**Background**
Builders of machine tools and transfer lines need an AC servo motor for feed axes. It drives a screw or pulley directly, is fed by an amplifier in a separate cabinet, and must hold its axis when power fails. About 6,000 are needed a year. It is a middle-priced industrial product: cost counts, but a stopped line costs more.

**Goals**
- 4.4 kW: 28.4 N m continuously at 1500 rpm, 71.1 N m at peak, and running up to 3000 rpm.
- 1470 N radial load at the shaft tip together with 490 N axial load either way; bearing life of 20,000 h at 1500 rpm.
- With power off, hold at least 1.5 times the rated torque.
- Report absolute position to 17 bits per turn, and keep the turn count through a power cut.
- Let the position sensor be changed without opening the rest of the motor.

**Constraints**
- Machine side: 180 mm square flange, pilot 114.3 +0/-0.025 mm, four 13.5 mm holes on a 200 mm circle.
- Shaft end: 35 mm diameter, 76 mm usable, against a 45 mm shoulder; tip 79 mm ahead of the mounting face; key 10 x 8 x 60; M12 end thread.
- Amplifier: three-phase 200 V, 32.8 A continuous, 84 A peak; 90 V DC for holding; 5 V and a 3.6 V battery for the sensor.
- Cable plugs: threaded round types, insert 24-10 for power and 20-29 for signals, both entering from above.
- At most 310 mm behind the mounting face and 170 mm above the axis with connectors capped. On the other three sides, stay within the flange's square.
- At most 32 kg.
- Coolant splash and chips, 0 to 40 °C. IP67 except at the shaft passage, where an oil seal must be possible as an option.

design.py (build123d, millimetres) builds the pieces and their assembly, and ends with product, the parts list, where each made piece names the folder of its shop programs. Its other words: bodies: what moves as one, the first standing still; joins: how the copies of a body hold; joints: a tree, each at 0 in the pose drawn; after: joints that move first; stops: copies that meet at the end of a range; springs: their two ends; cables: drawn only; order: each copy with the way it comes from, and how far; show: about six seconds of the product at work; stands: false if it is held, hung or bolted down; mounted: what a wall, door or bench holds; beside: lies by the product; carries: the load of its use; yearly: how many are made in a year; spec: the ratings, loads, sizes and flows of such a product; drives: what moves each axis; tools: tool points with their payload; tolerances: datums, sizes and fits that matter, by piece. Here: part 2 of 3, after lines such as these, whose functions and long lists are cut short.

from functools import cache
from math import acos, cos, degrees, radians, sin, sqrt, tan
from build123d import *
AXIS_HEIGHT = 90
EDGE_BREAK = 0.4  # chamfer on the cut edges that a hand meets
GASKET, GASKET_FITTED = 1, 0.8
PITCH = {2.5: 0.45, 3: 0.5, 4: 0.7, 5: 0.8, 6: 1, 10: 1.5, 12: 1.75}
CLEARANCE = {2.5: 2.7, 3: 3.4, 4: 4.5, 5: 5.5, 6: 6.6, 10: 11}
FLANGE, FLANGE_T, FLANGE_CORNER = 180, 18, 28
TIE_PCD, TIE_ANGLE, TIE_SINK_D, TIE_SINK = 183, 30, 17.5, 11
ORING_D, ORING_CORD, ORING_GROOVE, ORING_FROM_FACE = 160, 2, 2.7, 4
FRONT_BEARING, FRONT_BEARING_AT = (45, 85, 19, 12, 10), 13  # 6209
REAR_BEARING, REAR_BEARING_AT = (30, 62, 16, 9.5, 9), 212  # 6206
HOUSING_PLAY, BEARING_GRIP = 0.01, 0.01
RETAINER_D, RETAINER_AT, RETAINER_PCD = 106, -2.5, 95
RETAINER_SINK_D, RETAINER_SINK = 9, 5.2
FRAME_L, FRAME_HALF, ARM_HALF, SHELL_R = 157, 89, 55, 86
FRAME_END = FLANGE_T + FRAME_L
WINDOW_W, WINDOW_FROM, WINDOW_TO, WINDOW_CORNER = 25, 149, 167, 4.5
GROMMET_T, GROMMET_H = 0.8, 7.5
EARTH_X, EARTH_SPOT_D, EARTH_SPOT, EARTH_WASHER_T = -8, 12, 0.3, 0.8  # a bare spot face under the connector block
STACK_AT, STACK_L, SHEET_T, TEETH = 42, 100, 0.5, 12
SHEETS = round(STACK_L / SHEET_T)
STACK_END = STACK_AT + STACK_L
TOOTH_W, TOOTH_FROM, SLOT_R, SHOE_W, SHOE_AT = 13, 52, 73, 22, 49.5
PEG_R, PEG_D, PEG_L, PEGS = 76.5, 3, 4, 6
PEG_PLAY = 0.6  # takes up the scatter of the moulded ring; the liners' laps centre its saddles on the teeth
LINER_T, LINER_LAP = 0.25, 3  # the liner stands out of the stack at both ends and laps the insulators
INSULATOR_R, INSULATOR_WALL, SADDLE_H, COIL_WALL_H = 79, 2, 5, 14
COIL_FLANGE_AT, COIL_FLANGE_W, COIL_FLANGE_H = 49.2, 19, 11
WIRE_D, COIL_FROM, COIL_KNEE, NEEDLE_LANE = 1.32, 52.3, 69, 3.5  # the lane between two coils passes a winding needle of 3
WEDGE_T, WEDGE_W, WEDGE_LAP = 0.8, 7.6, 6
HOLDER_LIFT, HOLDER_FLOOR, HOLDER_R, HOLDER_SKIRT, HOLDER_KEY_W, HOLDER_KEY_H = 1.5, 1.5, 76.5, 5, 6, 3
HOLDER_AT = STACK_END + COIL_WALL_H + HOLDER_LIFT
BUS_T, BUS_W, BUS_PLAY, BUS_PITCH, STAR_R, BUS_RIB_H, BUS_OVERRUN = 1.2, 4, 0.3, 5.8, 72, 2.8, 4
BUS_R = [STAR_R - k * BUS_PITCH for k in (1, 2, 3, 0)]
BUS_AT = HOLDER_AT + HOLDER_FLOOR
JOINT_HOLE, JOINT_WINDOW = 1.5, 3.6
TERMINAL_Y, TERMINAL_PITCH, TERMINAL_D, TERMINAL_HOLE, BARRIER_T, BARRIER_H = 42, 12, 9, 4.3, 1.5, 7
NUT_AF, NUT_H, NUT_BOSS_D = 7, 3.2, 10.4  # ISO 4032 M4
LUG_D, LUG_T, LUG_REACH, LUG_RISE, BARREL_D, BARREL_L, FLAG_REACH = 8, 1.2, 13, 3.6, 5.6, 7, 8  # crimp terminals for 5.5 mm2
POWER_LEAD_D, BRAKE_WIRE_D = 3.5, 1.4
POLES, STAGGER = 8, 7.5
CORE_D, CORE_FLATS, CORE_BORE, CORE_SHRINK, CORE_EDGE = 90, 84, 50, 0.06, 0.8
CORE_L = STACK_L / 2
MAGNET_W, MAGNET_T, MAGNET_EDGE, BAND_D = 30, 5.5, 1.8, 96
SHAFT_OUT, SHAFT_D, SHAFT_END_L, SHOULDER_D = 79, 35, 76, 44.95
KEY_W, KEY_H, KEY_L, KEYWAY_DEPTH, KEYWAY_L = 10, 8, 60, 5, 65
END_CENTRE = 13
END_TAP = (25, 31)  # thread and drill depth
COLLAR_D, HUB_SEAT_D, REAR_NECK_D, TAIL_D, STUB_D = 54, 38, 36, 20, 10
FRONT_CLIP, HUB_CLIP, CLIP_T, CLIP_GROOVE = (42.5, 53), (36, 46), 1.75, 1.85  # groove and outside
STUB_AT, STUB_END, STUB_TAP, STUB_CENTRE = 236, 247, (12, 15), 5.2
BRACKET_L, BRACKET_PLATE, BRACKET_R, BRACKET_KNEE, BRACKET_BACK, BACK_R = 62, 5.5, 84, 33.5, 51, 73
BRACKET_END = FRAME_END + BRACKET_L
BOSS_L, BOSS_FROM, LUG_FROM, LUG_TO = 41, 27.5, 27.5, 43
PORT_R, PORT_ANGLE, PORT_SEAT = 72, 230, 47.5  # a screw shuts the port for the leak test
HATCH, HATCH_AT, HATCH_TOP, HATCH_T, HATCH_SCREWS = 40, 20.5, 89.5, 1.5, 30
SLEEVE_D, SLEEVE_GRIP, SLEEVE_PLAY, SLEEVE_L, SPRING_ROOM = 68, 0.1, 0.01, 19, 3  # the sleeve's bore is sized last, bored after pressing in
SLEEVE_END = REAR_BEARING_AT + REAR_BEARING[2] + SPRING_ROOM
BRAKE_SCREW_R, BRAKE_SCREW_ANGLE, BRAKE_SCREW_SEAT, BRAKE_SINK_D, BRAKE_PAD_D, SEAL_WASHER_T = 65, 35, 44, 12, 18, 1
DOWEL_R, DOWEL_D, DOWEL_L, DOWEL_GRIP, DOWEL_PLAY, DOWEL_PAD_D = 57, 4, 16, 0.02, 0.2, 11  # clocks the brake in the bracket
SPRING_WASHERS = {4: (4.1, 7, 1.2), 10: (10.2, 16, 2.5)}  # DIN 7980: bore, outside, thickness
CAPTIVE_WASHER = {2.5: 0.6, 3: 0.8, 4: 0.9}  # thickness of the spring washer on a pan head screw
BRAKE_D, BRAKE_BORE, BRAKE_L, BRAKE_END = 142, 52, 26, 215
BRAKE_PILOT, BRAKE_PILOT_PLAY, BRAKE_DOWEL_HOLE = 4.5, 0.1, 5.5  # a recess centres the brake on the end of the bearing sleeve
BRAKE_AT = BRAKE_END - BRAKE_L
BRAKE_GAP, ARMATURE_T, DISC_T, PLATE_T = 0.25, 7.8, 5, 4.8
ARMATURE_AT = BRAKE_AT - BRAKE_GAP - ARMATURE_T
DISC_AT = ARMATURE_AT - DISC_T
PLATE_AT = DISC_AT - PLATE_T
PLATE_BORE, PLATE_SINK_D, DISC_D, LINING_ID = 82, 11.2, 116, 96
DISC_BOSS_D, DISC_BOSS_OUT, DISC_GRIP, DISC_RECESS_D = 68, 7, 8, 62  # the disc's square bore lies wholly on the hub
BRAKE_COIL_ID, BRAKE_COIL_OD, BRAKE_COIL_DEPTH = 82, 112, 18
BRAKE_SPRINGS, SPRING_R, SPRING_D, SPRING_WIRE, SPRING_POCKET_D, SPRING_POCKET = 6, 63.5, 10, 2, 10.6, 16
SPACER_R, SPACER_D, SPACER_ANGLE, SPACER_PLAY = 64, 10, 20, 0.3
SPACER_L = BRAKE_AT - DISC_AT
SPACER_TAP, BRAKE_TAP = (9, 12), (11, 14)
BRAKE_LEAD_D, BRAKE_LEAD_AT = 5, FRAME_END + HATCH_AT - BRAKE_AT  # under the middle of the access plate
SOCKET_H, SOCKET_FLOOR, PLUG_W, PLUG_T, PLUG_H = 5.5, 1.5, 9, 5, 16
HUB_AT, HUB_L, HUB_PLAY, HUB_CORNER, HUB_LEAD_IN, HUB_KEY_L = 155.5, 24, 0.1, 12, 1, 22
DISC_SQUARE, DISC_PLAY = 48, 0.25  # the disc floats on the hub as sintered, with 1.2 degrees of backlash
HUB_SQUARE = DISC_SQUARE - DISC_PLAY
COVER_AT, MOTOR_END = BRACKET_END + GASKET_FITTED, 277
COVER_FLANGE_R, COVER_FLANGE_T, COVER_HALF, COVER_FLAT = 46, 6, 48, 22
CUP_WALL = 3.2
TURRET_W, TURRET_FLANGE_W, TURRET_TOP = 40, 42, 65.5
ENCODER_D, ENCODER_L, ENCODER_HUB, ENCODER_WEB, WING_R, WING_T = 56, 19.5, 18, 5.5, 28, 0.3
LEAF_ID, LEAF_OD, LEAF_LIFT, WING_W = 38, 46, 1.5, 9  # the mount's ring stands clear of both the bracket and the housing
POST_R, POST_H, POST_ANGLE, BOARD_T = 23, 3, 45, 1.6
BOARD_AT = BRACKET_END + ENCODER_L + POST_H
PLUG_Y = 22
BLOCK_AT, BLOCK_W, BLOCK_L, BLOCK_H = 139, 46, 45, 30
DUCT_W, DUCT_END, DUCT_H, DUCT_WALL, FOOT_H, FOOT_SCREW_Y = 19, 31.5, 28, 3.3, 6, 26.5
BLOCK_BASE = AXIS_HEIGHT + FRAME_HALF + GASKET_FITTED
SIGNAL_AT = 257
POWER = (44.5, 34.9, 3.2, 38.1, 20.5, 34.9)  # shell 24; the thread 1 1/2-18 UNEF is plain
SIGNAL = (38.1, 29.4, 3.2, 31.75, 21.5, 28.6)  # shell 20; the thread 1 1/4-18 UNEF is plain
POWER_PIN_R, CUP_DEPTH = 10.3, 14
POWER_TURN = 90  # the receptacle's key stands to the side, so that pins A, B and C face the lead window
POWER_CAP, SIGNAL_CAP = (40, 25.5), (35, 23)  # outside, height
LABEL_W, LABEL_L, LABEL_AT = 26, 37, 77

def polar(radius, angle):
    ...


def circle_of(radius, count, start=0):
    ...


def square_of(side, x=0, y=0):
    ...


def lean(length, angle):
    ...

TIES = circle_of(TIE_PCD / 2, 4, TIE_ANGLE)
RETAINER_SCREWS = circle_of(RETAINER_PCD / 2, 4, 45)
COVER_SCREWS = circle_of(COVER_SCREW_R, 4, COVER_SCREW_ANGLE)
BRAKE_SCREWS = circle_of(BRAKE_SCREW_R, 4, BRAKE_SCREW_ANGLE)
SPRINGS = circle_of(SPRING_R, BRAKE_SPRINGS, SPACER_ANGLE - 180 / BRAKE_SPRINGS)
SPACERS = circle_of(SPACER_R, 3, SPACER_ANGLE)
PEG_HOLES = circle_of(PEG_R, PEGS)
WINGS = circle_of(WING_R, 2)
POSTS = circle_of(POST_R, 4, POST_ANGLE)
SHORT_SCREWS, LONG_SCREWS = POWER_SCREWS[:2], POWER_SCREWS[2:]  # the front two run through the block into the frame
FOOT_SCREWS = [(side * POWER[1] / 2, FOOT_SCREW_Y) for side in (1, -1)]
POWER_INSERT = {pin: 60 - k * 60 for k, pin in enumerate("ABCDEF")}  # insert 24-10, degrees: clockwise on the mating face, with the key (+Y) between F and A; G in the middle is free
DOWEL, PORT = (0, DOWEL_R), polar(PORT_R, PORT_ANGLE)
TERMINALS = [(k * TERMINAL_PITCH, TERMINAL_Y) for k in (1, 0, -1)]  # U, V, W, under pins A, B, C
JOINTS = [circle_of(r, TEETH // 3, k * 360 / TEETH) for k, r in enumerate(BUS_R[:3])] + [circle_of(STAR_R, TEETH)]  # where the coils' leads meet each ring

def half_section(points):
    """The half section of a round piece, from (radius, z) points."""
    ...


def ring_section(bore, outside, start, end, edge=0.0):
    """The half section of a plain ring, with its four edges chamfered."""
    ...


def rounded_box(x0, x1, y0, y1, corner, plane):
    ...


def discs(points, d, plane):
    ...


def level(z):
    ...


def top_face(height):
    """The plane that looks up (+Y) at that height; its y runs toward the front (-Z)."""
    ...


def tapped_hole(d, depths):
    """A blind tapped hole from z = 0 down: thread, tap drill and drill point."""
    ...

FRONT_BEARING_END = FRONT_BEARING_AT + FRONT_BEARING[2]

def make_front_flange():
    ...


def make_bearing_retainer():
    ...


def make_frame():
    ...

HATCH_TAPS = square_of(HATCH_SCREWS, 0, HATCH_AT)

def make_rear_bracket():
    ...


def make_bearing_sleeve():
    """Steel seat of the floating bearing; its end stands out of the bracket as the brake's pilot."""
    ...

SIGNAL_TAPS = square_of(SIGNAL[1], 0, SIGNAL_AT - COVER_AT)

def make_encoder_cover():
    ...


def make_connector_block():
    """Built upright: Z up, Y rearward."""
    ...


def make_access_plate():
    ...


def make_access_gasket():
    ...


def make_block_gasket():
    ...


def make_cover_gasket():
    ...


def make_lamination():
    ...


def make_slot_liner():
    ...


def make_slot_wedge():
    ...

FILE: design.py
def make_end_insulator():
    """Carries the slots' outline on past the stack's end, inside the liners' laps, and keeps each coil between two walls."""
    outer, half, saddle = SLOT_R + INSULATOR_WALL, COIL_FLANGE_W / 2, TOOTH_W / 2
    shoe = SHOE_AT + (TOOTH_FROM - SHOE_AT) * (SHOE_W - COIL_FLANGE_W) / (SHOE_W - TOOTH_W)
    with BuildPart() as tooth:
        with BuildSketch(Plane.YZ.offset(TOOTH_FROM - 1)) as section:
            Rectangle(TOOTH_W, SADDLE_H, align=(Align.CENTER, Align.MIN))
            fillet(section.vertices().group_by(Axis.Y)[-1], SADDLE_H - LINER_LAP)
        extrude(amount=SLOT_R - TOOTH_FROM + 2)
        with BuildSketch():
            Polygon((COIL_FLANGE_AT, -half), (shoe, -half), (TOOTH_FROM, -saddle), (TOOTH_FROM, saddle), (shoe, half), (COIL_FLANGE_AT, half), align=None)
        extrude(amount=COIL_FLANGE_H, taper=0.6)
        extrude(rounded_box(TOOTH_FROM, SLOT_R, INSULATOR_WALL - saddle, saddle - INSULATOR_WALL, 1, Plane.XY), SADDLE_H - INSULATOR_WALL, taper=2, mode=Mode.SUBTRACT)
    with BuildPart() as insulator:
        revolve(half_section([(SLOT_R, 0), (INSULATOR_R, 0), (INSULATOR_R, INSULATOR_WALL), (outer, INSULATOR_WALL), (outer - 0.13, COIL_WALL_H), (SLOT_R + 0.13, COIL_WALL_H)]), Axis.Z)
        with PolarLocations(0, TEETH):
            add(tooth.part)
        # The notch takes the bus holder's key
        extrude(rounded_box(-HOLDER_KEY_W / 2 - 0.1, HOLDER_KEY_W / 2 + 0.1, SLOT_R - 2, outer + 2, 0.5, level(COIL_WALL_H)), -HOLDER_KEY_H - 0.3, taper=1, mode=Mode.SUBTRACT)
        extrude(discs(PEG_HOLES, PEG_D - PEG_PLAY, Plane.XY), -PEG_L, taper=1)
    return insulator.part


def coil_build(u):
    """How thick the winding lies on the tooth at that radius."""
    return lean(min(u, COIL_KNEE), 180 / TEETH) - NEEDLE_LANE / 2 / cos(radians(180 / TEETH)) - TOOTH_W / 2 - LINER_T


def make_coil():
    """The envelope of one tooth coil, about the middle of the stack; its turns are one solid."""
    inside, length, corner, back = TOOTH_W / 2 + LINER_T, STACK_L + 2 * SADDLE_H, SADDLE_H - LINER_LAP, SLOT_R - LINER_T
    head = length / 2 + coil_build(back)
    with BuildPart() as coil:
        for u in (COIL_FROM, COIL_KNEE, SLOT_R):
            with BuildSketch(Plane.YZ.offset(u)):
                RectangleRounded(2 * (inside + coil_build(u)), length + 2 * coil_build(u), coil_build(u) + corner)
        loft(ruled=True)
        revolve(half_section([(0, -head - 1), (back - 3, -head - 1), (back, 2 - head), (back, head - 2), (back - 3, head + 1), (0, head + 1)]), Axis.Z, mode=Mode.INTERSECT)
        extrude(rounded_box(-inside, inside, -length / 2, length / 2, corner, Plane.YZ), SLOT_R, mode=Mode.SUBTRACT)
    return coil.part


def tail_end(phase):
    """The height at which a phase ring's tail leaves it."""
    return sqrt(BUS_R[phase] ** 2 - TERMINALS[phase][0] ** 2)


def bus_groove(r):
    half, top = (BUS_W + BUS_PLAY) / 2, HOLDER_FLOOR + BUS_RIB_H
    return half_section([(r - half, HOLDER_FLOOR), (r + half, HOLDER_FLOOR), (r + half + 0.05, top), (r - half - 0.05, top)])


def nut_pockets():
    with BuildPart() as pockets:
        with BuildSketch(level(HOLDER_FLOOR)):
            with Locations(TERMINALS):
                RegularPolygon(NUT_AF / 2 + 0.1, 6, major_radius=False)
        extrude(amount=-NUT_H, taper=1)
    return pockets.part


def make_bus_holder():
    """Sits on the rear insulator's wall. Ribs part the rings, a window lies under each joint, and barriers part the terminals."""
    groove, wall = BUS_W + BUS_PLAY, SLOT_R + INSULATOR_WALL
    rib, floor, top = BUS_PITCH - groove, level(HOLDER_FLOOR), HOLDER_FLOOR + BUS_RIB_H
    bore, reach, low = min(BUS_R) - groove / 2 - rib, 1.5 * TERMINAL_PITCH + BARRIER_T / 2, TERMINAL_Y - TERMINAL_PITCH / 2
    with BuildPart() as holder:
        revolve(half_section([(bore, 0), (SLOT_R + 0.2, 0), (SLOT_R + 0.25, -HOLDER_LIFT), (wall, -HOLDER_LIFT), (wall + 0.15, -HOLDER_SKIRT), (HOLDER_R - 0.1, -HOLDER_SKIRT), (HOLDER_R, 0),
                              (HOLDER_R - 0.1, top), (bore + 0.1, top)]), Axis.Z)
        extrude(rounded_box(0.05 - HOLDER_KEY_W / 2, HOLDER_KEY_W / 2 - 0.05, SLOT_R + 0.3, wall + 0.8, 0.3, level(-HOLDER_LIFT)), -HOLDER_KEY_H, taper=1)
        extrude(rounded_box(-reach - 0.5, reach + 0.5, low - 0.5, bore + 0.6, 1.5, Plane.XY), HOLDER_FLOOR, taper=1)
        extrude(discs(TERMINALS, NUT_BOSS_D, Plane.XY), -NUT_H, taper=1)
        revolve(bus_groove(STAR_R), Axis.Z, mode=Mode.SUBTRACT)
        # From the inside out, so that the ribs beside each tail shut the grooves that it crosses
        for phase, (x, y) in reversed(list(enumerate(TERMINALS))):
            extrude(rounded_box(x - groove / 2 - rib, x + groove / 2 + rib, y + TERMINAL_D / 2 + 0.5, tail_end(phase), 0.6, floor), BUS_RIB_H, taper=1)
            revolve(bus_groove(BUS_R[phase]), Axis.Z, mode=Mode.SUBTRACT)
            extrude(rounded_box(x - groove / 2 - 0.05, x + groove / 2 + 0.05, y, tail_end(phase), 0.4, level(top)), -BUS_RIB_H, taper=1, mode=Mode.SUBTRACT)
        for x in (k * TERMINAL_PITCH for k in (-1.5, -0.5, 0.5, 1.5)):
            extrude(rounded_box(x - BARRIER_T / 2, x + BARRIER_T / 2, low, sqrt((bore + rib / 2) ** 2 - x**2), 0.4, floor), BARRIER_H, taper=1)
        add(nut_pockets(), mode=Mode.SUBTRACT)
        extrude(discs(TERMINALS, CLEARANCE[4], Plane.XY), -NUT_H, mode=Mode.SUBTRACT)
        extrude(discs(sum(JOINTS, []), JOINT_WINDOW, floor), -HOLDER_FLOOR - HOLDER_LIFT, mode=Mode.SUBTRACT)
    return holder.part


def bus_ring(phase, gap=()):
    """A flat ring with a hole for each coil lead. A phase ring has a tail to its terminal, and is open over `gap` (degrees) where other tails cross."""
    r = BUS_R[phase]
    with BuildPart() as ring:
        with BuildSketch() as outline:
            Circle(r + BUS_W / 2)
            Circle(r - BUS_W / 2, mode=Mode.SUBTRACT)
            if gap:
                Polygon((0, 0), *(polar(2 * r, angle) for angle in gap), align=None, mode=Mode.SUBTRACT)
            if phase < len(TERMINALS):
                x, y = TERMINALS[phase]
                with Locations((x, (y + tail_end(phase)) / 2)):
                    SlotCenterToCenter(tail_end(phase) - y, BUS_W - 0.2, rotation=90)
                with Locations((x, y)):
                    Circle(TERMINAL_D / 2)
                    Circle(TERMINAL_HOLE / 2, mode=Mode.SUBTRACT)
            with Locations(JOINTS[phase]):
                Circle(JOINT_HOLE / 2, mode=Mode.SUBTRACT)
        extrude(amount=BUS_T)
    return ring.part


def tail_angle(phase):
    return degrees(acos(TERMINALS[phase][0] / BUS_R[phase]))


def make_bus_ring_u():
    return bus_ring(0)


def make_bus_ring_v():
    return bus_ring(1, (360 / TEETH + BUS_OVERRUN, tail_angle(1)))


def make_bus_ring_w():
    return bus_ring(2, (2 * 360 / TEETH + BUS_OVERRUN, tail_angle(2)))


def make_star_ring():
    return bus_ring(3)


# ---------------------------------------------------------------- rotor

FRONT_JOURNAL, REAR_JOURNAL = FRONT_BEARING[0] + BEARING_GRIP, REAR_BEARING[0] + BEARING_GRIP
HUB_END_AT, REAR_BEARING_END = HUB_AT + HUB_L + HUB_PLAY, REAR_BEARING_AT + REAR_BEARING[2]
# diameter, from, to
SHAFT_STEPS = [(SHAFT_D, -SHAFT_OUT, SHAFT_END_L - SHAFT_OUT), (SHOULDER_D, SHAFT_END_L - SHAFT_OUT, FRONT_BEARING_AT - 1), (FRONT_JOURNAL, FRONT_BEARING_AT - 1, FRONT_BEARING_END), (COLLAR_D, FRONT_BEARING_END, STACK_AT),
               (CORE_BORE + CORE_SHRINK, STACK_AT, HUB_AT), (HUB_SEAT_D - 0.02, HUB_AT, HUB_END_AT + 6), (REAR_NECK_D, HUB_END_AT + 6, REAR_BEARING_AT),
               (REAR_JOURNAL, REAR_BEARING_AT, REAR_BEARING_END), (TAIL_D, REAR_BEARING_END, STUB_AT), (STUB_D - 0.02, STUB_AT, STUB_END)]
CLIP_GROOVES = [(FRONT_CLIP[0], FRONT_BEARING_AT - CLIP_GROOVE, FRONT_BEARING_AT), (HUB_CLIP[0], HUB_END_AT, HUB_END_AT + CLIP_GROOVE)]
HUB_KEY_AT = HUB_AT + HUB_L / 2


def shaft_profile(stock=lambda d: 0):
    """The steps from tip to tail, with a lead-in chamfer on each outer corner."""
    points = []
    for k, (d, start, end) in enumerate(SHAFT_STEPS):
        before = SHAFT_STEPS[k - 1][0] if k else 0
        after = SHAFT_STEPS[k + 1][0] if k + 1 < len(SHAFT_STEPS) else 0
        edge, more = 1 if k == 0 else 0.5, stock(d)
        points += [(d / 2 - edge, start), (d / 2 + more, start + edge + more)] if d - before > 0.9 else [(d / 2 + more, start)]
        points += [(d / 2 + more, end - edge - more), (d / 2 - edge, end)] if d - after > 1.1 else [(d / 2 + more, end)]
    return points


def keyway_rim(x):
    """The height of the shaft end's skin at that distance from the keyway's middle."""
    return sqrt((SHAFT_D / 2) ** 2 - x**2)


def make_shaft():
    with BuildPart() as shaft:
        revolve(half_section([(0, -SHAFT_OUT), *shaft_profile(), (0, STUB_END)]), Axis.Z)
        for d, start, end in CLIP_GROOVES:
            revolve(ring_section(d, COLLAR_D, start, end), Axis.Z, mode=Mode.SUBTRACT)
        with Locations(Pos(0, 0, -SHAFT_OUT) * Rot(180, 0, 0)):
            add(tapped_hole(12, END_TAP), mode=Mode.SUBTRACT)
        with Locations((0, 0, STUB_END)):
            add(tapped_hole(4, STUB_TAP), mode=Mode.SUBTRACT)
        # 60 degree centres in both ends
        revolve(half_section([(0, -SHAFT_OUT), (END_CENTRE / 2, -SHAFT_OUT), (0, lean(END_CENTRE / 2, 60) - SHAFT_OUT)]), Axis.Z, mode=Mode.SUBTRACT)
        revolve(half_section([(0, STUB_END), (STUB_CENTRE / 2, STUB_END), (0, STUB_END - lean(STUB_CENTRE / 2, 60))]), Axis.Z, mode=Mode.SUBTRACT)
        with BuildSketch(top_face(SHAFT_D / 2 - KEYWAY_DEPTH)):
            with Locations((0, SHAFT_OUT)):
                SlotOverall(2 * KEYWAY_L, KEY_W, rotation=90)
        with BuildSketch(top_face(HUB_SEAT_D / 2 - KEYWAY_DEPTH)):
            with Locations((0, -HUB_KEY_AT)):
                SlotOverall(HUB_KEY_L, KEY_W, rotation=90)
        extrude(amount=KEY_H, mode=Mode.SUBTRACT)
        # The open keyway's rim is broken
        chamfer([e for e in shaft.edges().filter_by_position(Axis.Z, -SHAFT_OUT, KEYWAY_L - SHAFT_OUT + 1) if min((e @ 0).Y, (e @ 1).Y) > keyway_rim(KEY_W / 2) - 0.01 and not e.is_closed], EDGE_BREAK)
    return shaft.part


def make_rotor_core():
    """Eight flats place the magnets."""
    with BuildPart() as core:
        revolve(ring_section(CORE_BORE, CORE_D, 0, CORE_L, CORE_EDGE), Axis.Z)
        with BuildSketch():
            RegularPolygon(CORE_FLATS / 2, POLES, major_radius=False, rotation=180 / POLES)
        extrude(amount=CORE_L, mode=Mode.INTERSECT)
    return core.part


CROWN = [(CORE_FLATS / 2 + MAGNET_EDGE, -MAGNET_W / 2), (CORE_FLATS / 2 + MAGNET_T, 0), (CORE_FLATS / 2 + MAGNET_EDGE, MAGNET_W / 2)]


def make_magnet():
    with BuildPart() as magnet:
        with BuildSketch():
            with BuildLine():
                ThreePointArc(*CROWN)
                Polyline(CROWN[2], (CORE_FLATS / 2, MAGNET_W / 2), (CORE_FLATS / 2, -MAGNET_W / 2), CROWN[0])
            make_face()
        extrude(amount=CORE_L)
    return magnet.part


def make_rotor_band():
    crowns = [[Vector(point).rotate(Axis.Z, k * 360 / POLES) for point in CROWN] for k in range(POLES)]
    with BuildPart() as band:
        with BuildSketch():
            Circle(BAND_D / 2)
            with BuildLine():
                for k, crown in enumerate(crowns):
                    Line(crowns[k - 1][2], crown[0])
                    ThreePointArc(*crown)
            make_face(mode=Mode.SUBTRACT)
        extrude(amount=CORE_L)
    return band.part


def make_balance_weight():
    with BuildPart() as putty:
        revolve(ring_section(CORE_FLATS - 18, CORE_FLATS - 6, 0, 2.5), Axis.Z, 20)
    return putty.part


# ---------------------------------------------------------------- brake

BRAKE_PILOT_R = (SLEEVE_D + SLEEVE_GRIP + BRAKE_PILOT_PLAY) / 2
BRAKE_RECESS = [(BRAKE_PILOT_R + 0.5, BRAKE_L), (BRAKE_PILOT_R, BRAKE_L - 0.5), (BRAKE_PILOT_R, BRAKE_L - BRAKE_PILOT), (BRAKE_BORE / 2, BRAKE_L - BRAKE_PILOT)]
BRAKE_RIM = [(BRAKE_D / 2 - 1, BRAKE_L), (BRAKE_D / 2, BRAKE_L - 1)]


def make_brake_body():
    with BuildPart() as body:
        revolve(half_section([(BRAKE_BORE / 2 + 0.5, 0), (BRAKE_BORE / 2, 0.5), *reversed(BRAKE_RECESS), *BRAKE_RIM, (BRAKE_D / 2, 0.5), (BRAKE_D / 2 - 0.5, 0)]), Axis.Z)
        extrude(discs([DOWEL], DOWEL_D + DOWEL_PLAY, level(BRAKE_L)), -BRAKE_DOWEL_HOLE, mode=Mode.SUBTRACT)
        revolve(ring_section(BRAKE_COIL_ID, BRAKE_COIL_OD, 0, BRAKE_COIL_DEPTH), Axis.Z, mode=Mode.SUBTRACT)
        extrude(discs(SPRINGS, SPRING_POCKET_D, Plane.XY), SPRING_POCKET, mode=Mode.SUBTRACT)
        with Locations([Pos(x, y) * Rot(180, 0, 0) for x, y in SPACERS]):
            add(tapped_hole(5, SPACER_TAP), mode=Mode.SUBTRACT)
        with Locations([(x, y, BRAKE_L) for x, y in BRAKE_SCREWS]):
            add(tapped_hole(6, BRAKE_TAP), mode=Mode.SUBTRACT)
        extrude(discs([(0, -BRAKE_LEAD_AT)], BRAKE_LEAD_D, top_face(BRAKE_D / 2)), (BRAKE_COIL_OD - BRAKE_D) / 2 - 2, mode=Mode.SUBTRACT)
    return body.part


def make_brake_coil():
    with BuildPart() as coil:
        revolve(ring_section(BRAKE_COIL_ID + 0.2, BRAKE_COIL_OD - 0.2, 0.5, BRAKE_COIL_DEPTH, 1), Axis.Z)
    return coil.part


def make_armature():
    with BuildPart() as armature:
        with BuildSketch():
            Circle(BRAKE_D / 2)
            Circle(BRAKE_BORE / 2, mode=Mode.SUBTRACT)
            with PolarLocations(SPACER_R + SPACER_D, len(SPACERS), SPACER_ANGLE):
                SlotCenterToCenter(2 * SPACER_D, SPACER_D + SPACER_PLAY, mode=Mode.SUBTRACT)
        extrude(amount=ARMATURE_T)
    return armature.part


def make_brake_plate():
    with BuildPart() as plate:
        revolve(ring_section(PLATE_BORE, BRAKE_D, 0, PLATE_T), Axis.Z)
        with Locations([Pos(x, y) * Rot(180, 0, 0) for x, y in SPACERS]):
            CounterSinkHole(CLEARANCE[5] / 2, PLATE_SINK_D / 2, counter_sink_angle=90)
    return plate.part


def make_brake_spacer():
    with BuildPart() as spacer:
        revolve(ring_section(CLEARANCE[5], SPACER_D, 0, SPACER_L), Axis.Z)
        chamfer([e for e in spacer.edges().filter_by(GeomType.CIRCLE) if e.radius > SPACER_D / 2 - 1], 0.3)
    return spacer.part


def make_brake_spring():
    """The envelope of the coil spring as fitted."""
    with BuildPart() as spring:
        revolve(ring_section(SPRING_D - 2 * SPRING_WIRE, SPRING_D, 0, SPRING_POCKET + BRAKE_GAP), Axis.Z)
    return spring.part


def hub_section(bore):
    """The keyway lies on the square's diagonal."""
    with BuildSketch() as section:
        RectangleRounded(HUB_SQUARE, HUB_SQUARE, HUB_CORNER, rotation=45)
        Circle(bore / 2, mode=Mode.SUBTRACT)
        RectangleRounded(KEY_W + 0.04, HUB_SEAT_D / 2 + KEY_H - KEYWAY_DEPTH + 0.4, 0.35, align=(Align.CENTER, Align.MIN), mode=Mode.SUBTRACT)
    return section.sketch


def hub_blank(bore):
    """As pressed, with a lead-in for the disc at both ends."""
    land, inside = 0.2, hub_section(bore)
    with BuildPart() as blank:
        extrude(inside.moved(Pos(0, 0, HUB_LEAD_IN)), HUB_L - 2 * HUB_LEAD_IN)
        for z, way in ((HUB_LEAD_IN, -1), (HUB_L - HUB_LEAD_IN, 1)):
            extrude(rounded_box(land - HUB_SQUARE / 2, HUB_SQUARE / 2 - land, land - HUB_SQUARE / 2, HUB_SQUARE / 2 - land, HUB_CORNER - land, level(z).rotated((0, 0, 45))), way * HUB_LEAD_IN, taper=40)
        extrude(Face(inside.face().inner_wires()[0]), HUB_L, (0, 0, 1), mode=Mode.SUBTRACT)
    return blank.part


def make_brake_hub():
    with BuildPart() as hub:
        add(hub_blank(HUB_SEAT_D))
        for z, way in ((0, 1), (HUB_L, -1)):
            revolve(half_section([(0, z), (HUB_SEAT_D / 2 + 0.6, z), (HUB_SEAT_D / 2, z + way * 0.6), (0, z + way * 0.6)]), Axis.Z, mode=Mode.SUBTRACT)
    return hub.part


def make_brake_disc():
    """Lined web on a boss, whose square bore has a lead-in for the hub."""
    half, front = DISC_SQUARE / 2, level(-DISC_BOSS_OUT).rotated((0, 0, 45))
    mouth = half + HUB_LEAD_IN
    with BuildPart() as disc:
        revolve(ring_section(LINING_ID, DISC_D, 0, DISC_T), Axis.Z)
        extrude(discs([(0, 0)], LINING_ID, level(0.5)), DISC_T - 1)
        extrude(discs([(0, 0)], DISC_BOSS_D, front), DISC_BOSS_OUT + 1)
        extrude(discs([(0, 0)], DISC_RECESS_D, level(DISC_GRIP - DISC_BOSS_OUT)), DISC_T, mode=Mode.SUBTRACT)
        extrude(rounded_box(-half, half, -half, half, HUB_CORNER, front), DISC_GRIP, mode=Mode.SUBTRACT)
        extrude(rounded_box(-mouth, mouth, -mouth, mouth, HUB_CORNER + HUB_LEAD_IN, front), 2 * HUB_LEAD_IN, taper=45, mode=Mode.SUBTRACT)
    return disc.part


def plug_section(width):
    """The brake plug's outline with its key, on the socket's floor."""
    with BuildSketch(top_face(BRAKE_D / 2 + SOCKET_FLOOR)) as section:
        RectangleRounded(width, PLUG_T, 0.5)
        with Locations((0, PLUG_T / 2)):
            Rectangle(2, 2)
    return section.sketch


def make_brake_socket():
    """A two-pole socket on a hollow shank, open toward the access plate; z = 0 is the shank's middle."""
    with BuildPart() as socket:
        extrude(rounded_box(-6, 6, BRAKE_D / 2 - 2, BRAKE_D / 2 + SOCKET_H, 0.5, level(-5)), 10)
        Cylinder(BRAKE_D / 2, 12, mode=Mode.SUBTRACT)
        extrude(discs([(0, 0)], BRAKE_LEAD_D - 0.06, top_face(BRAKE_D / 2 + 0.5)), -6)
        extrude(discs([(0, 0)], 3.6, top_face(BRAKE_D / 2 + 2)), -8, mode=Mode.SUBTRACT)
        extrude(plug_section(PLUG_W), SOCKET_H, mode=Mode.SUBTRACT)
    return socket.part


def make_brake_plug():
    """It stands up to the hatch's face, with room for a finger on either side, and pulls straight out."""
    with BuildPart() as plug:
        extrude(plug_section(PLUG_W + 0.04), PLUG_H)
    return plug.part


# ---------------------------------------------------------------- encoder

def make_encoder_housing():
    """Optical unit with four posts for the signal board. Its spring mount is a ring that stands on two cranked wings and holds the housing by two lugs square to them;
    the free quarters between give 0.5 either way, and the 0.17 by which the warm case outgrows the shaft takes under 2 N."""
    ring, body = LEAF_OD / 2, 2 * LEAF_LIFT + WING_T
    with BuildPart() as wing:
        with BuildSketch():
            with Locations((WING_R, 0)):
                Circle(WING_W / 2)
                Rectangle(WING_R - ring, WING_W, align=(Align.MAX, Align.CENTER))
                Circle(CLEARANCE[3] / 2, mode=Mode.SUBTRACT)
        extrude(amount=WING_T)
        with Locations((ring, 0, 0)):
            Box(WING_T, WING_W, LEAF_LIFT, align=(Align.MIN, Align.CENTER, Align.MIN))
        with Locations((ring + WING_T, 0, LEAF_LIFT)):
            Box(2, WING_W, WING_T, align=(Align.MAX, Align.CENTER, Align.MIN))
    with BuildPart() as housing:
        revolve(ring_section(ENCODER_HUB + 0.1, ENCODER_D, body, ENCODER_L, 0.5), Axis.Z)
        extrude(discs(WINGS, 10, level(body)), ENCODER_L, mode=Mode.SUBTRACT)
        revolve(ring_section(LEAF_ID, LEAF_OD, LEAF_LIFT, LEAF_LIFT + WING_T), Axis.Z)
        extrude(discs(circle_of((LEAF_ID + LEAF_OD) / 4, 2, 90), 3.5, level(LEAF_LIFT + WING_T)), LEAF_LIFT)
        with PolarLocations(0, 2):
            add(wing.part)
        extrude(discs(POSTS, 5.5, level(ENCODER_L)), POST_H)
        extrude(discs(POSTS, 2.5, level(ENCODER_L + POST_H)), -7, mode=Mode.SUBTRACT)
    return housing.part


STUB_IN = STUB_END - BRACKET_END


def make_encoder_shaft():
    hub, hole = ENCODER_HUB / 2, CLEARANCE[4] / 2
    with BuildPart() as shaft:
        revolve(half_section([(STUB_D / 2 + 0.5, 1), (hub, 1), (hub, ENCODER_L), (4, ENCODER_L), (4, STUB_IN + ENCODER_WEB), (hole, STUB_IN + ENCODER_WEB), (hole, STUB_IN), (STUB_D / 2, STUB_IN), (STUB_D / 2, 1.5)]), Axis.Z)
    return shaft.part


def make_encoder_board():
    with BuildPart() as board:
        with BuildSketch():
            Circle(ENCODER_D / 2)
            with Locations(POSTS):
                Circle(CLEARANCE[2.5] / 2, mode=Mode.SUBTRACT)
        extrude(amount=BOARD_T)
    return board.part


def make_encoder_plug():
    """Side-entry header with seven poles; its latching plug is drawn in one with it."""
    with BuildPart() as plug:
        extrude(rounded_box(-7, 7, -2.5, 3, 0.3, Plane.XY), 4.3)
        extrude(rounded_box(-5.5, 5.5, 2, 6, 0.3, level(0.4)), 3.5)
    return plug.part


# ---------------------------------------------------------------- bought parts

def make_inner_ring(bore, outside, width, ball, count):
    """The inner ring; its balls are drawn in one with it and the cage is left out."""
    pitch = (bore + outside) / 4
    with BuildPart() as ring:
        revolve(ring_section(bore, 2 * pitch - 0.6 * ball, 0, width), Axis.Z)
        chamfer(ring.edges().filter_by(GeomType.CIRCLE).sort_by(SortBy.RADIUS)[:2], 1)
        with Locations((0, 0, width / 2)):
            with PolarLocations(pitch, count, 180 / count):
                Sphere(ball / 2, rotation=(0, -90, 0))
    return ring.part


def make_outer_ring(bore, outside, width, ball, count):
    """The outer ring with its raceway and two seals."""
    pitch = (bore + outside) / 4
    with BuildPart() as ring:
        revolve(ring_section(2 * pitch + 0.6 * ball, outside, 0, width), Axis.Z)
        chamfer(ring.edges().filter_by(GeomType.CIRCLE).sort_by(SortBy.RADIUS)[-2:], 1)
        for start in (0.5, width - 1.5):
            revolve(ring_section(2 * pitch - 0.6 * ball + 0.1, 2 * pitch + ball, start, start + 1), Axis.Z)
        with Locations((0, 0, width / 2)):
            Torus(pitch, ball / 2 + 0.03, mode=Mode.SUBTRACT)
    return ring.part

def make_wave_spring():
    """Three waves as fitted, drawn 0.15 into the bearing and into the shoulder; free, it stands 5 high."""
    thickness, height = 0.7, SPRING_ROOM + 0.3
    rise = lambda angle: (height - thickness) / 2 * (1 + sin(radians(3 * angle))) - 0.15
    rims = [Edge.make_spline([Vector(*polar(r, a), rise(a)) for a in range(0, 360, 10)], periodic=True, parameters=list(range(37))) for r in (26, REAR_BEARING[1] / 2 - 0.5)]
    with BuildPart() as spring:
        add(Solid.extrude(Face.make_surface_from_curves(*rims), (0, 0, thickness)))
    return spring.part


def make_circlip(groove, outside):
    with BuildPart() as clip:
        with BuildSketch():
            with Locations((0, -0.8)):
                Circle(outside / 2 - 1)
            with GridLocations(8, 0, 2, 1), Locations((0, groove / 2 + 2.5)):
                Circle(3)
                Circle(1.25, mode=Mode.SUBTRACT)
            Circle(groove / 2, mode=Mode.SUBTRACT)
            Rectangle(2.5, outside, align=(Align.CENTER, Align.MIN), mode=Mode.SUBTRACT)
        extrude(amount=CLIP_T)
    return clip.part


def make_o_ring():
    with BuildPart() as ring:
        Torus((ORING_D + ORING_CORD) / 2, ORING_CORD / 2)
    return ring.part


def make_key(length, round_ends):
    with BuildPart() as key:
        with BuildSketch():
            SlotOverall(length, KEY_W, rotation=90)
            if round_ends == 1:
                Rectangle(KEY_W, length / 2, align=(Align.CENTER, Align.MAX))
        extrude(amount=KEY_H)
    return key.part


def make_cap_screw(d, length):
    head, socket = {4: (7, 3), 5: (8.5, 4), 6: (10, 5), 10: (16, 8)}[d]
    with BuildPart() as screw:
        revolve(half_section([(0, -length), (d / 2 - 0.1 * d, -length), (d / 2, 0.1 * d - length), (d / 2, 0), (head / 2, 0), (head / 2, 0.9 * d), (head / 2 - 0.1 * d, d), (0, d)]), Axis.Z)
        with BuildSketch(level(d)):
            RegularPolygon(socket / 2, 6, major_radius=False)
        extrude(amount=-0.55 * d, mode=Mode.SUBTRACT)
    return screw.part


def make_countersunk_screw(length):
    """ISO 10642 M5; z = 0 is the head's top."""
    with BuildPart() as screw:
        revolve(half_section([(0, -length), (2, -length), (2.5, 0.5 - length), (2.5, 2.5 - PLATE_SINK_D / 2), (PLATE_SINK_D / 2, 0), (0, 0)]), Axis.Z)
        with BuildSketch():
            RegularPolygon(1.5, 6, major_radius=False)
        extrude(amount=-2.2, mode=Mode.SUBTRACT)
    return screw.part


def make_pan_screw(d, length):
    """With its captive spring washer, pressed flat; z = 0 is the washer's underside."""
    head, height = {2.5: (5, 2.1), 3: (5.6, 2.4), 4: (8, 3.1)}[d]
    washer = CAPTIVE_WASHER[d]
    with BuildPart() as screw:
        extrude(discs([(0, 0)], head, level(washer)), height)
        fillet(screw.edges().sort_by(Axis.Z)[-1], height / 2)
        extrude(discs([(0, 0)], head + 0.4, Plane.XY), washer)
        extrude(discs([(0, 0)], d, Plane.XY), washer - length)
        with BuildSketch(level(washer + height)):
            Rectangle(d, d / 4)
            Rectangle(d / 4, d)
        extrude(amount=-height / 2, mode=Mode.SUBTRACT)
    return screw.part


def make_spring_washer(bore, outside, thickness):
    with BuildPart() as washer:
        revolve(ring_section(bore, outside, 0, thickness), Axis.Z, 355)
    return washer.part


def make_seal_washer():
    """Bonded seal for an M6 screw."""
    with BuildPart() as washer:
        revolve(ring_section(6.7, 11, 0, SEAL_WASHER_T), Axis.Z)
    return washer.part


def make_dowel():
    with BuildPart() as dowel:
        extrude(discs([(0, 0)], DOWEL_D, Plane.XY), DOWEL_L)
        chamfer(dowel.edges().filter_by(GeomType.CIRCLE), 0.4)
    return dowel.part


def make_grommet():
    """An edge strip that lines the frame's lead window."""
    with BuildPart() as grommet:
        with BuildSketch():
            RectangleRounded(WINDOW_W, WINDOW_TO - WINDOW_FROM, WINDOW_CORNER)
            RectangleRounded(WINDOW_W - 2 * GROMMET_T, WINDOW_TO - WINDOW_FROM - 2 * GROMMET_T, WINDOW_CORNER - GROMMET_T, mode=Mode.SUBTRACT)
        extrude(amount=GROMMET_H)
    return grommet.part


def make_receptacle(flange, holes, plate, thread, height, barrel, pins, pin_d):
    """Shell with key and square flange, insert, pins and solder cups; z = 0 is the flange's underside."""
    with BuildPart() as receptacle:
        extrude(rounded_box(-flange / 2, flange / 2, -flange / 2, flange / 2, 4, Plane.XY), plate)
        extrude(discs(square_of(holes), CLEARANCE[3], Plane.XY), plate, mode=Mode.SUBTRACT)
        revolve(half_section([(0, -8), (barrel / 2, -8), (barrel / 2, 0), (thread / 2, 0), (thread / 2, height - 1), (thread / 2 - 1, height), (thread / 2 - 2.5, height), (thread / 2 - 2.5, plate + 2), (0, plate + 2)]), Axis.Z)
        extrude(rounded_box(-1, 1, thread / 2 - 4, thread / 2 - 2, 0.3, level(plate)), height - plate - 1)
        extrude(discs(pins, pin_d, Plane.XY), height - 4)
        extrude(discs(pins, pin_d + 1.4, Plane.XY), -CUP_DEPTH)
    return receptacle.part


def make_receptacle_gasket(flange, holes, plate, thread, height, barrel):
    with BuildPart() as gasket:
        with BuildSketch():
            RectangleRounded(flange, flange, 4)
            Circle(barrel / 2 + 0.2, mode=Mode.SUBTRACT)
            with GridLocations(holes, holes, 2, 2):
                Circle(CLEARANCE[3] / 2, mode=Mode.SUBTRACT)
        extrude(amount=GASKET)
    return gasket.part


def make_dust_cap(outside, height, thread):
    """A dip-moulded cap with its drip tip, stretched over the receptacle's thread."""
    r, bore, dome = outside / 2, thread / 2 - 0.4, 8.5
    with BuildPart() as cap:
        with BuildSketch(Plane.XZ):
            with BuildLine():
                Polyline((bore, height - dome), (bore, 0), (r, 0), (r, height - dome))
                Spline((r, height - dome), (r - 4.2, height - 2.5), (3, height), tangents=((0, 1), (-1, 0.06)))
                Spline((3, height), (1.5, height + 1.3), (0, height + 2.3), tangents=((-1, 0.06), (-1, 0)))
                Line((0, height + 2.3), (0, height - 1.4))
                Spline((0, height - 1.4), (bore - 3.8, height - 3.7), (bore, height - dome), tangents=((1, 0), (0, -1)))
            make_face()
        revolve(axis=Axis.Z)
    return cap.part


def make_ring_terminal():
    """On a phase lead; its barrel points to +Y."""
    with BuildPart() as terminal:
        with BuildSketch():
            Circle(LUG_D / 2)
            Rectangle(BUS_W, LUG_REACH, align=(Align.CENTER, Align.MIN))
            Circle(TERMINAL_HOLE / 2, mode=Mode.SUBTRACT)
        extrude(amount=LUG_T)
        extrude(discs([(0, -LUG_RISE)], BARREL_D, top_face(LUG_REACH)), -BARREL_L)
    return terminal.part


def make_earth_terminal():
    """A flag terminal, whose barrel lies beside its eye."""
    with BuildPart() as terminal:
        with BuildSketch():
            Circle(LUG_D / 2)
            Rectangle(FLAG_REACH, BARREL_L, align=(Align.MAX, Align.CENTER))
            Circle(TERMINAL_HOLE / 2, mode=Mode.SUBTRACT)
        extrude(amount=LUG_T)
        extrude(discs([(-FLAG_REACH, -BARREL_D / 2 - 0.1)], BARREL_D, top_face(BARREL_L / 2)), -BARREL_L)
    return terminal.part


def make_earth_washer():
    """Serrated, as pressed flat; its teeth are left out."""
    with BuildPart() as washer:
        revolve(ring_section(TERMINAL_HOLE, LUG_D, 0, EARTH_WASHER_T), Axis.Z)
    return washer.part


def make_nut():
    with BuildPart() as nut:
        with BuildSketch():
            RegularPolygon(NUT_AF / 2, 6, major_radius=False)
            Circle(2, mode=Mode.SUBTRACT)
        extrude(amount=NUT_H)
    return nut.part


def make_label():
    with BuildPart() as label:
        extrude(rounded_box(-LABEL_W / 2, LABEL_W / 2, -LABEL_L / 2, LABEL_L / 2, 1, Plane.XY), 0.2)
    return label.part


# ---------------------------------------------------------------- assembly

MOTOR = Plane(origin=(0, 0, AXIS_HEIGHT), x_dir=(-1, 0, 0), z_dir=(0, 1, 0)).location
FORWARD = Rot(0, 180, 0)
SINK = (GASKET - GASKET_FITTED) / 2
FRAME_TOP = AXIS_HEIGHT + FRAME_HALF
POWER_BASE = BLOCK_BASE + BLOCK_H + GASKET_FITTED
SIGNAL_BASE = AXIS_HEIGHT + TURRET_TOP + GASKET_FITTED
HATCH_BASE = AXIS_HEIGHT + HATCH_TOP + GASKET_FITTED
EARTH_BASE = FRAME_TOP - EARTH_SPOT + EARTH_WASHER_T
SIGNAL_PINS = circle_of(9.5, 11, 90) + circle_of(4.5, 6)


def at(station, spot=(0, 0), turn=0):
    return MOTOR * Pos(*spot, station) * Rot(0, 0, turn)


def point(station, spot=(0, 0)):
    return [-spot[0], station, AXIS_HEIGHT + spot[1]]


if __name__ == "__main__":
    lamination, liner, wedge, insulator, coil = make_lamination(), make_slot_liner(), make_slot_wedge(), make_end_insulator(), make_coil()
    nut, terminal = make_nut(), make_ring_terminal()
    core, magnet, band, weight = make_rotor_core(), make_magnet(), make_rotor_band(), make_balance_weight()
    spacer, spring, o_ring, washer, seal = make_brake_spacer(), make_brake_spring(), make_o_ring(), make_spring_washer(*SPRING_WASHERS[10]), make_seal_washer()
    m10x30, m10x65, m6x8, m6x14, m5x16, m4x14, m4x16 = (make_cap_screw(*size) for size in ((10, 30), (10, 65), (6, 8), (6, 14), (5, 16), (4, 14), (4, 16)))
    m3x6, m3x8, m3x10, m3x12, m3x40, m4x8, m4x10, m2x6 = (make_pan_screw(*size) for size in ((3, 6), (3, 8), (3, 10), (3, 12), (3, 40), (4, 8), (4, 10), (2.5, 6)))
    m5x25 = make_countersunk_screw(25)
    rows = [(STACK_AT, -STAGGER / 2), (STACK_AT + CORE_L, STAGGER / 2)]
    assembly = Compound(children=[
        at(FLANGE_T) * make_frame(),  # Frame-1
        at(0) * make_front_flange(),  # Front flange-1
        at(RETAINER_AT) * make_bearing_retainer(),  # Bearing retainer-1
        at(FRAME_END) * make_rear_bracket(),  # Rear bracket-1
        at(COVER_AT) * make_encoder_cover(),  # Encoder cover-1
        Pos(0, BLOCK_AT, BLOCK_BASE) * make_connector_block(),  # Connector block-1
        Pos(0, FRAME_END + HATCH_AT, HATCH_BASE) * make_access_plate(),  # Access plate-1
        Pos(0, FRAME_END + HATCH_AT, HATCH_BASE - GASKET + SINK) * make_access_gasket(),  # Access gasket-1
        Pos(0, BLOCK_AT, FRAME_TOP - SINK) * make_block_gasket(),  # Block gasket-1
        at(BRACKET_END - SINK) * make_cover_gasket(),  # Cover gasket-1
        Pos(0, BLOCK_AT, POWER_BASE) * Rot(0, 0, POWER_TURN) * make_receptacle(*POWER, [(0, 0), *(polar(POWER_PIN_R, angle) for angle in POWER_INSERT.values())], 3.6),  # Power receptacle-1
        Pos(0, SIGNAL_AT, SIGNAL_BASE) * make_receptacle(*SIGNAL, SIGNAL_PINS, 1.6),  # Encoder receptacle-1
        Pos(0, BLOCK_AT, POWER_BASE - GASKET + SINK) * make_receptacle_gasket(*POWER),  # Power gasket-1
        Pos(0, SIGNAL_AT, SIGNAL_BASE - GASKET + SINK) * make_receptacle_gasket(*SIGNAL),  # Encoder gasket-1
        Pos(0, BLOCK_AT, POWER_BASE + POWER[2]) * make_dust_cap(*POWER_CAP, POWER[3]),  # Power cap-1
        Pos(0, SIGNAL_AT, SIGNAL_BASE + SIGNAL[2] + 0.5) * make_dust_cap(*SIGNAL_CAP, SIGNAL[3]),  # Encoder cap-1
        Pos(0, LABEL_AT, FRAME_TOP) * make_label(),  # Rating label-1
        Pos(EARTH_X, BLOCK_AT, EARTH_BASE - EARTH_WASHER_T) * make_earth_washer(),  # Earth washer-1
        Pos(EARTH_X, BLOCK_AT, EARTH_BASE) * make_earth_terminal(),  # Earth terminal-1
        at(FLANGE_T + ORING_FROM_FACE) * o_ring,  # O-ring-1
        at(FRAME_END - ORING_FROM_FACE) * o_ring,  # O-ring-2
        Pos(0, (WINDOW_FROM + WINDOW_TO) / 2, FRAME_TOP - GROMMET_H - 0.2) * make_grommet(),  # Lead grommet-1
        *[at(STACK_AT + k * SHEET_T) * lamination for k in range(SHEETS)],  # Lamination
        *[at(STACK_AT - LINER_LAP, turn=k * 360 / TEETH) * liner for k in range(TEETH)],  # Slot liner
        *[at(STACK_AT - WEDGE_LAP, turn=(k + 0.5) * 360 / TEETH) * wedge for k in range(TEETH)],  # Slot wedge
        at(STACK_AT) * FORWARD * insulator,  # End insulator-1
        at(STACK_END) * insulator,  # End insulator-2
        *[at(STACK_AT + STACK_L / 2, turn=k * 360 / TEETH) * coil for k in range(TEETH)],  # Coil
        at(HOLDER_AT) * make_bus_holder(),  # Bus holder-1
        at(BUS_AT) * make_bus_ring_u(),  # Bus ring U-1
        at(BUS_AT) * make_bus_ring_v(),  # Bus ring V-1
        at(BUS_AT) * make_bus_ring_w(),  # Bus ring W-1
        at(BUS_AT) * make_star_ring(),  # Star ring-1
        *[at(BUS_AT - NUT_H, spot) * nut for spot in TERMINALS],  # Terminal nut
        *[at(BUS_AT + BUS_T, spot) * terminal for spot in TERMINALS],  # Phase terminal
        at(0) * make_shaft(),  # Shaft-1
        *[at(station, turn=turn) * core for station, turn in rows],  # Rotor core
        *[at(station, turn=turn + k * 360 / POLES) * magnet for station, turn in rows for k in range(POLES)],  # Magnet
        *[at(station, turn=turn) * band for station, turn in rows],  # Rotor band
        at(STACK_AT, turn=80) * FORWARD * weight,  # Balance weight-1
        at(STACK_END, turn=80) * weight,  # Balance weight-2
        at(FRONT_BEARING_AT) * make_inner_ring(*FRONT_BEARING),  # Front bearing inner-1
        at(FRONT_BEARING_AT) * make_outer_ring(*FRONT_BEARING),  # Front bearing outer-1
        at(REAR_BEARING_AT) * make_inner_ring(*REAR_BEARING),  # Rear bearing inner-1
        at(REAR_BEARING_AT) * make_outer_ring(*REAR_BEARING),  # Rear bearing outer-1
        at(FRONT_BEARING_AT - CLIP_T) * make_circlip(*FRONT_CLIP),  # Front circlip-1
        at(HUB_END_AT) * make_circlip(*HUB_CLIP),  # Hub circlip-1
        at(SLEEVE_END - SLEEVE_L) * make_bearing_sleeve(),  # Bearing sleeve-1
        at(REAR_BEARING_END) * make_wave_spring(),  # Wave spring-1
        at(BRAKE_AT) * make_brake_body(),  # Brake body-1
        at(FRAME_END + BRACKET_BACK - DOWEL_L, DOWEL) * make_dowel(),  # Brake dowel-1
        at(BRAKE_AT) * make_brake_coil(),  # Brake coil-1
        at(ARMATURE_AT) * make_armature(),  # Armature-1
        at(DISC_AT) * make_brake_disc(),  # Brake disc-1
        at(PLATE_AT) * make_brake_plate(),  # Brake plate-1
        at(HUB_AT) * make_brake_hub(),  # Brake hub-1
        Pos(0, HUB_KEY_AT, AXIS_HEIGHT + HUB_SEAT_D / 2 - KEYWAY_DEPTH) * make_key(HUB_KEY_L, 2),  # Hub key-1
        *[at(DISC_AT, spot) * spacer for spot in SPACERS],  # Brake spacer
        *[at(BRAKE_AT - BRAKE_GAP, spot) * spring for spot in SPRINGS],  # Brake spring
        at(BRAKE_AT + BRAKE_LEAD_AT) * make_brake_socket(),  # Brake socket-1
        at(BRAKE_AT + BRAKE_LEAD_AT) * make_brake_plug(),  # Brake plug-1
        at(BRACKET_END) * make_encoder_housing(),  # Encoder housing-1
        at(BRACKET_END) * make_encoder_shaft(),  # Encoder shaft-1
        at(BOARD_AT) * make_encoder_board(),  # Encoder board-1
        at(BOARD_AT + BOARD_T, (0, PLUG_Y)) * make_encoder_plug(),  # Encoder plug-1
        Pos(200, 85, 0) * Rot(0, 0, 50) * make_key(KEY_L, 1),  # Shaft key-1
        *[at(TIE_SINK, spot) * FORWARD * m10x30 for spot in TIES],  # Flange screw
        *[at(FRAME_END + BOSS_L, spot) * washer for spot in TIES],  # Spring washer
        *[at(FRAME_END + BOSS_L + SPRING_WASHERS[10][2], spot) * m10x65 for spot in TIES],  # Bracket screw
        *[at(RETAINER_AT + RETAINER_SINK, spot) * FORWARD * m5x16 for spot in RETAINER_SCREWS],  # Retainer screw
        *[at(PLATE_AT, spot) * FORWARD * m5x25 for spot in SPACERS],  # Plate screw
        *[at(FRAME_END + BRAKE_SCREW_SEAT, spot) * seal for spot in BRAKE_SCREWS],  # Seal washer
        *[at(FRAME_END + BRAKE_SCREW_SEAT + SEAL_WASHER_T, spot) * m6x14 for spot in BRAKE_SCREWS],  # Brake screw
        at(FRAME_END + PORT_SEAT, PORT) * seal,  # Seal washer-5
        at(FRAME_END + PORT_SEAT + SEAL_WASHER_T, PORT) * m6x8,  # Port screw-1
        *[at(COVER_AT + COVER_FLANGE_T, spot) * m4x14 for spot in COVER_SCREWS],  # Cover screw
        at(STUB_END + ENCODER_WEB) * make_spring_washer(*SPRING_WASHERS[4]),  # Encoder washer-1
        at(STUB_END + ENCODER_WEB + SPRING_WASHERS[4][2]) * m4x16,  # Encoder screw-1
        *[at(BRACKET_END + WING_T, spot) * m3x6 for spot in WINGS],  # Wing screw
        *[at(BOARD_AT + BOARD_T, spot) * m2x6 for spot in POSTS],  # Board screw
        *[Pos(x, BLOCK_AT + y, POWER_BASE + POWER[2]) * m3x10 for x, y in SHORT_SCREWS],  # Power screw
        *[Pos(x, BLOCK_AT + y, POWER_BASE + POWER[2]) * m3x40 for x, y in LONG_SCREWS],  # Block screw
        *[Pos(x, BLOCK_AT + y, BLOCK_BASE + FOOT_H) * m3x12 for x, y in FOOT_SCREWS],  # Foot screw
        *[Pos(x, COVER_AT + y, SIGNAL_BASE + SIGNAL[2]) * m3x10 for x, y in SIGNAL_TAPS],  # Signal screw
        *[Pos(x, FRAME_END + y, HATCH_BASE + HATCH_T) * m3x8 for x, y in HATCH_TAPS],  # Access screw
        *[at(BUS_AT + BUS_T + LUG_T, spot) * m4x8 for spot in TERMINALS],  # Terminal screw
        Pos(EARTH_X, BLOCK_AT, EARTH_BASE + LUG_T) * m4x10,  # Earth screw-1
    ])


def copies(name, count):
    return [f"{name}-{k + 1}" for k in range(count)]


def made(folder, material, finish, **more):
    return {"folder": folder, "material": material, "finish": finish, **more}


def bought(name, finish, material=None, grams=None, **more):
    return {"bought": name, "finish": finish, **({"material": material} if material else {}), **({"grams": grams} if grams else {}), **more}


def pan_screw(d, length):
    thread = {"male": True, "d": d, "pitch": PITCH[d], "from": [0, 0, 0], "to": [0, 0, CAPTIVE_WASHER[d] - length]}
    return bought(f"pan head screw M{d}x{length} with captive spring washer", "zinc steel", "steel", threads=[thread])


def put(names, way=None, travel=None, **more):
    return {"put": [names] if isinstance(names, str) else names, **({"from": way, "travel": travel} if way else {}), **more}


def limits(d, size, *heights, **more):
    """The band of the round faces at those heights of a piece: an ISO class, or under and over the size as drawn."""
    return [{"at": [d / 2, 0, z], "size": size, **more} for z in heights]


def lead(d, colour, *stops):
    return {"d": d, "finish": colour, "through": [["stator", place, way] for place, way in stops]}


def coil_lead(spot):
    """From a coil's head through the holder's window into a ring."""
    return lead(WIRE_D, "copper", (point(STACK_END + SADDLE_H + coil_build(Vector(spot).length) - 1.5, spot), REAR), (point(BUS_AT + BUS_T, spot), REAR))


def phase_lead(pin, terminal, colour):
    """Cut to length: two bends of 45 degrees take it from its cup through the window, and over the holder's ribs to its terminal."""
    bend, slope = 3 * POWER_LEAD_D, [0, 1, -1]
    drop, shift, start, station = bend * sin(radians(45)), bend * (1 - cos(radians(45))), BLOCK_AT + pin[1], BUS_AT + BUS_T + LUG_RISE
    knee = CUPS - drop - (station - start - 2 * shift)
    return lead(POWER_LEAD_D, colour, ([pin[0], start, CUPS], DOWN), ([pin[0], start + shift, CUPS - drop], slope), ([pin[0], station - shift, knee], slope), ([pin[0], station, knee - drop], DOWN),
                (point(station, (terminal[0], terminal[1] + LUG_REACH)), DOWN))


def earth_lead(pin):
    """A half turn round the front of the block's bore; opened out, it lets the block lie aside while the earth screw is driven."""
    bend, heading, x, y = 3 * POWER_LEAD_D, 220, EARTH_X - FLAG_REACH, BLOCK_AT - BARREL_L / 2
    out, barrel = polar(bend, heading), EARTH_BASE + BARREL_D / 2
    return lead(POWER_LEAD_D, "green plastic", ([pin[0], BLOCK_AT + pin[1], CUPS], DOWN), ([pin[0] + out[0], BLOCK_AT + pin[1] + out[1], CUPS - bend], [*out, 0]),
                ([x + bend, y - bend, CUPS - bend - 0.7], [-1, 0, -0.15]), ([x, y, barrel], REAR))


def brake_lead(pin, side):
    """Between the phase leads, down the duct and along the brake's rim; its slack lies as a bow in the hatch."""
    x, bend, drop, rise = 4.5 * side, 4.5, WINDOW_TO - 2.5, FRAME_END + HATCH_AT - 9
    rim, back, top = AXIS_HEIGHT + BRAKE_D / 2 + 3.5, FRAME_END + HATCH_AT + PLUG_T / 2, AXIS_HEIGHT + BRAKE_D / 2 + SOCKET_FLOOR + PLUG_H - 2
    pole = 1.5 * side
    return lead(BRAKE_WIRE_D, "yellow plastic", ([pin[0], BLOCK_AT + pin[1], CUPS], DOWN), ([x, BLOCK_AT + pin[1] + 2 * bend, CUPS - bend], REAR), ([x, drop - bend, CUPS - bend], REAR),
                ([x, drop, CUPS - 2 * bend], DOWN), ([x, drop, rim + bend], DOWN), ([x, drop + bend, rim], REAR), ([x, rise - bend, rim], REAR), ([x, rise, rim + bend], UP),
                ([pole + 2 * bend * side, rise + 2 * bend, top], REAR), ([pole + 2 * bend * side, back, top], REAR), ([pole + bend * side, back + bend, top], [-side, 0, 0]), ([pole, back, top], FRONT))


def signal_lead():
    """One loop behind the board lets the cover come off before the plug is pulled."""
    loop, back, plug, mouth = 15, MOTOR_END - CUP_WALL - 2.3, BOARD_AT + BOARD_T + 2.2, PLUG_Y + 6
    return lead(2.7, "grey plastic", ([0, SIGNAL_AT, SIGNAL_BASE - CUP_DEPTH], DOWN), (point(back, (loop, mouth)), DOWN), (point(back, (loop, 0)), DOWN), (point(back, (0, -loop)), [1, 0, 0]),
                (point(back, (-loop, 0)), UP), (point(back, (-loop, mouth)), UP), (point((back + plug) / 2, (-loop / 2, mouth + 8.5)), [-loop, plug - back, 0]), (point(plug, (0, mouth)), DOWN))


FRONT, REAR, UP, DOWN = [0, -1, 0], [0, 1, 0], [0, 0, 1], [0, 0, -1]
CUPS = POWER_BASE - CUP_DEPTH
LAMINATIONS, LINERS, WEDGES, COILS = copies("Lamination", SHEETS), copies("Slot liner", TEETH), copies("Slot wedge", TEETH), copies("Coil", TEETH)
MAGNETS, RINGS = copies("Magnet", 2 * POLES), ["Bus ring U-1", "Bus ring V-1", "Bus ring W-1", "Star ring-1"]
ENCODER = "optical absolute encoder unit 17 bit 3.3 V, turns counted on a 3.6 V battery, hollow shaft 10, spring mount with 0.5 of end float each way"
BLACK = "#17181b paint"
SPIGOT_BAND, SPIGOT_LANDS = [0, 0.03], (ORING_FROM_FACE - ORING_GROOVE, ORING_FROM_FACE + ORING_GROOVE)

product = {
    "name": "AC servo motor 4.4 kW with holding brake and absolute encoder",
    "yearly": 6000,
    "pieces": {
        "Frame": made("frame", "aluminium 6063-T6", BLACK),
        "Front flange": made("front_flange", "cast iron", "steel", inside=BLACK),  # painted black all over but for its bright mounting face and fits
        "Bearing retainer": made("bearing_retainer", "aluminium A380", "aluminium"),
        "Rear bracket": made("rear_bracket", "aluminium A380", BLACK),
        "Encoder cover": made("encoder_cover", "aluminium A380", BLACK),
        "Connector block": made("connector_block", "aluminium A380", BLACK),
        "Access plate": made("access_plate", "steel DC01", BLACK),
        "Access gasket": made("access_gasket", "rubber NBR", "black rubber"),
        "Block gasket": made("block_gasket", "rubber NBR", "black rubber"),
        "Cover gasket": made("cover_gasket", "rubber NBR", "black rubber"),
        "Lamination": made("lamination", "electrical steel M400-50A", "grey steel"),
        "End insulator": made("end_insulator", "PPS-GF40", "#d9d2b8 plastic"),
        "Slot wedge": made("slot_wedge", "PPS-GF40", "#d9d2b8 plastic"),
        "Bus holder": made("bus_holder", "PPS-GF40", "#d9d2b8 plastic"),
        "Bus ring U": made("bus_ring_u", "copper", "tin"),
        "Bus ring V": made("bus_ring_v", "copper", "tin"),
        "Bus ring W": made("bus_ring_w", "copper", "tin"),
        "Star ring": made("star_ring", "copper", "tin"),
        "Shaft": made("shaft", "steel C45", "steel"),
        "Rotor core": made("rotor_core", "steel C45", "steel"),
        "Bearing sleeve": made("bearing_sleeve", "steel C45", "steel"),
        "Brake body": made("brake_body", "mild steel S235", "zinc steel"),
        "Armature": made("armature", "mild steel S235", "steel"),
        "Brake plate": made("brake_plate", "mild steel S235", "steel"),
        "Brake spacer": made("brake_spacer", "free-cutting steel 11SMnPb30", "steel"),
        "Brake spring": made("brake_spring", "spring steel", "steel"),
        "Brake hub": made("brake_hub", "sintered steel", "steel"),
        "Encoder board": made("encoder_board", "FR4", "green"),
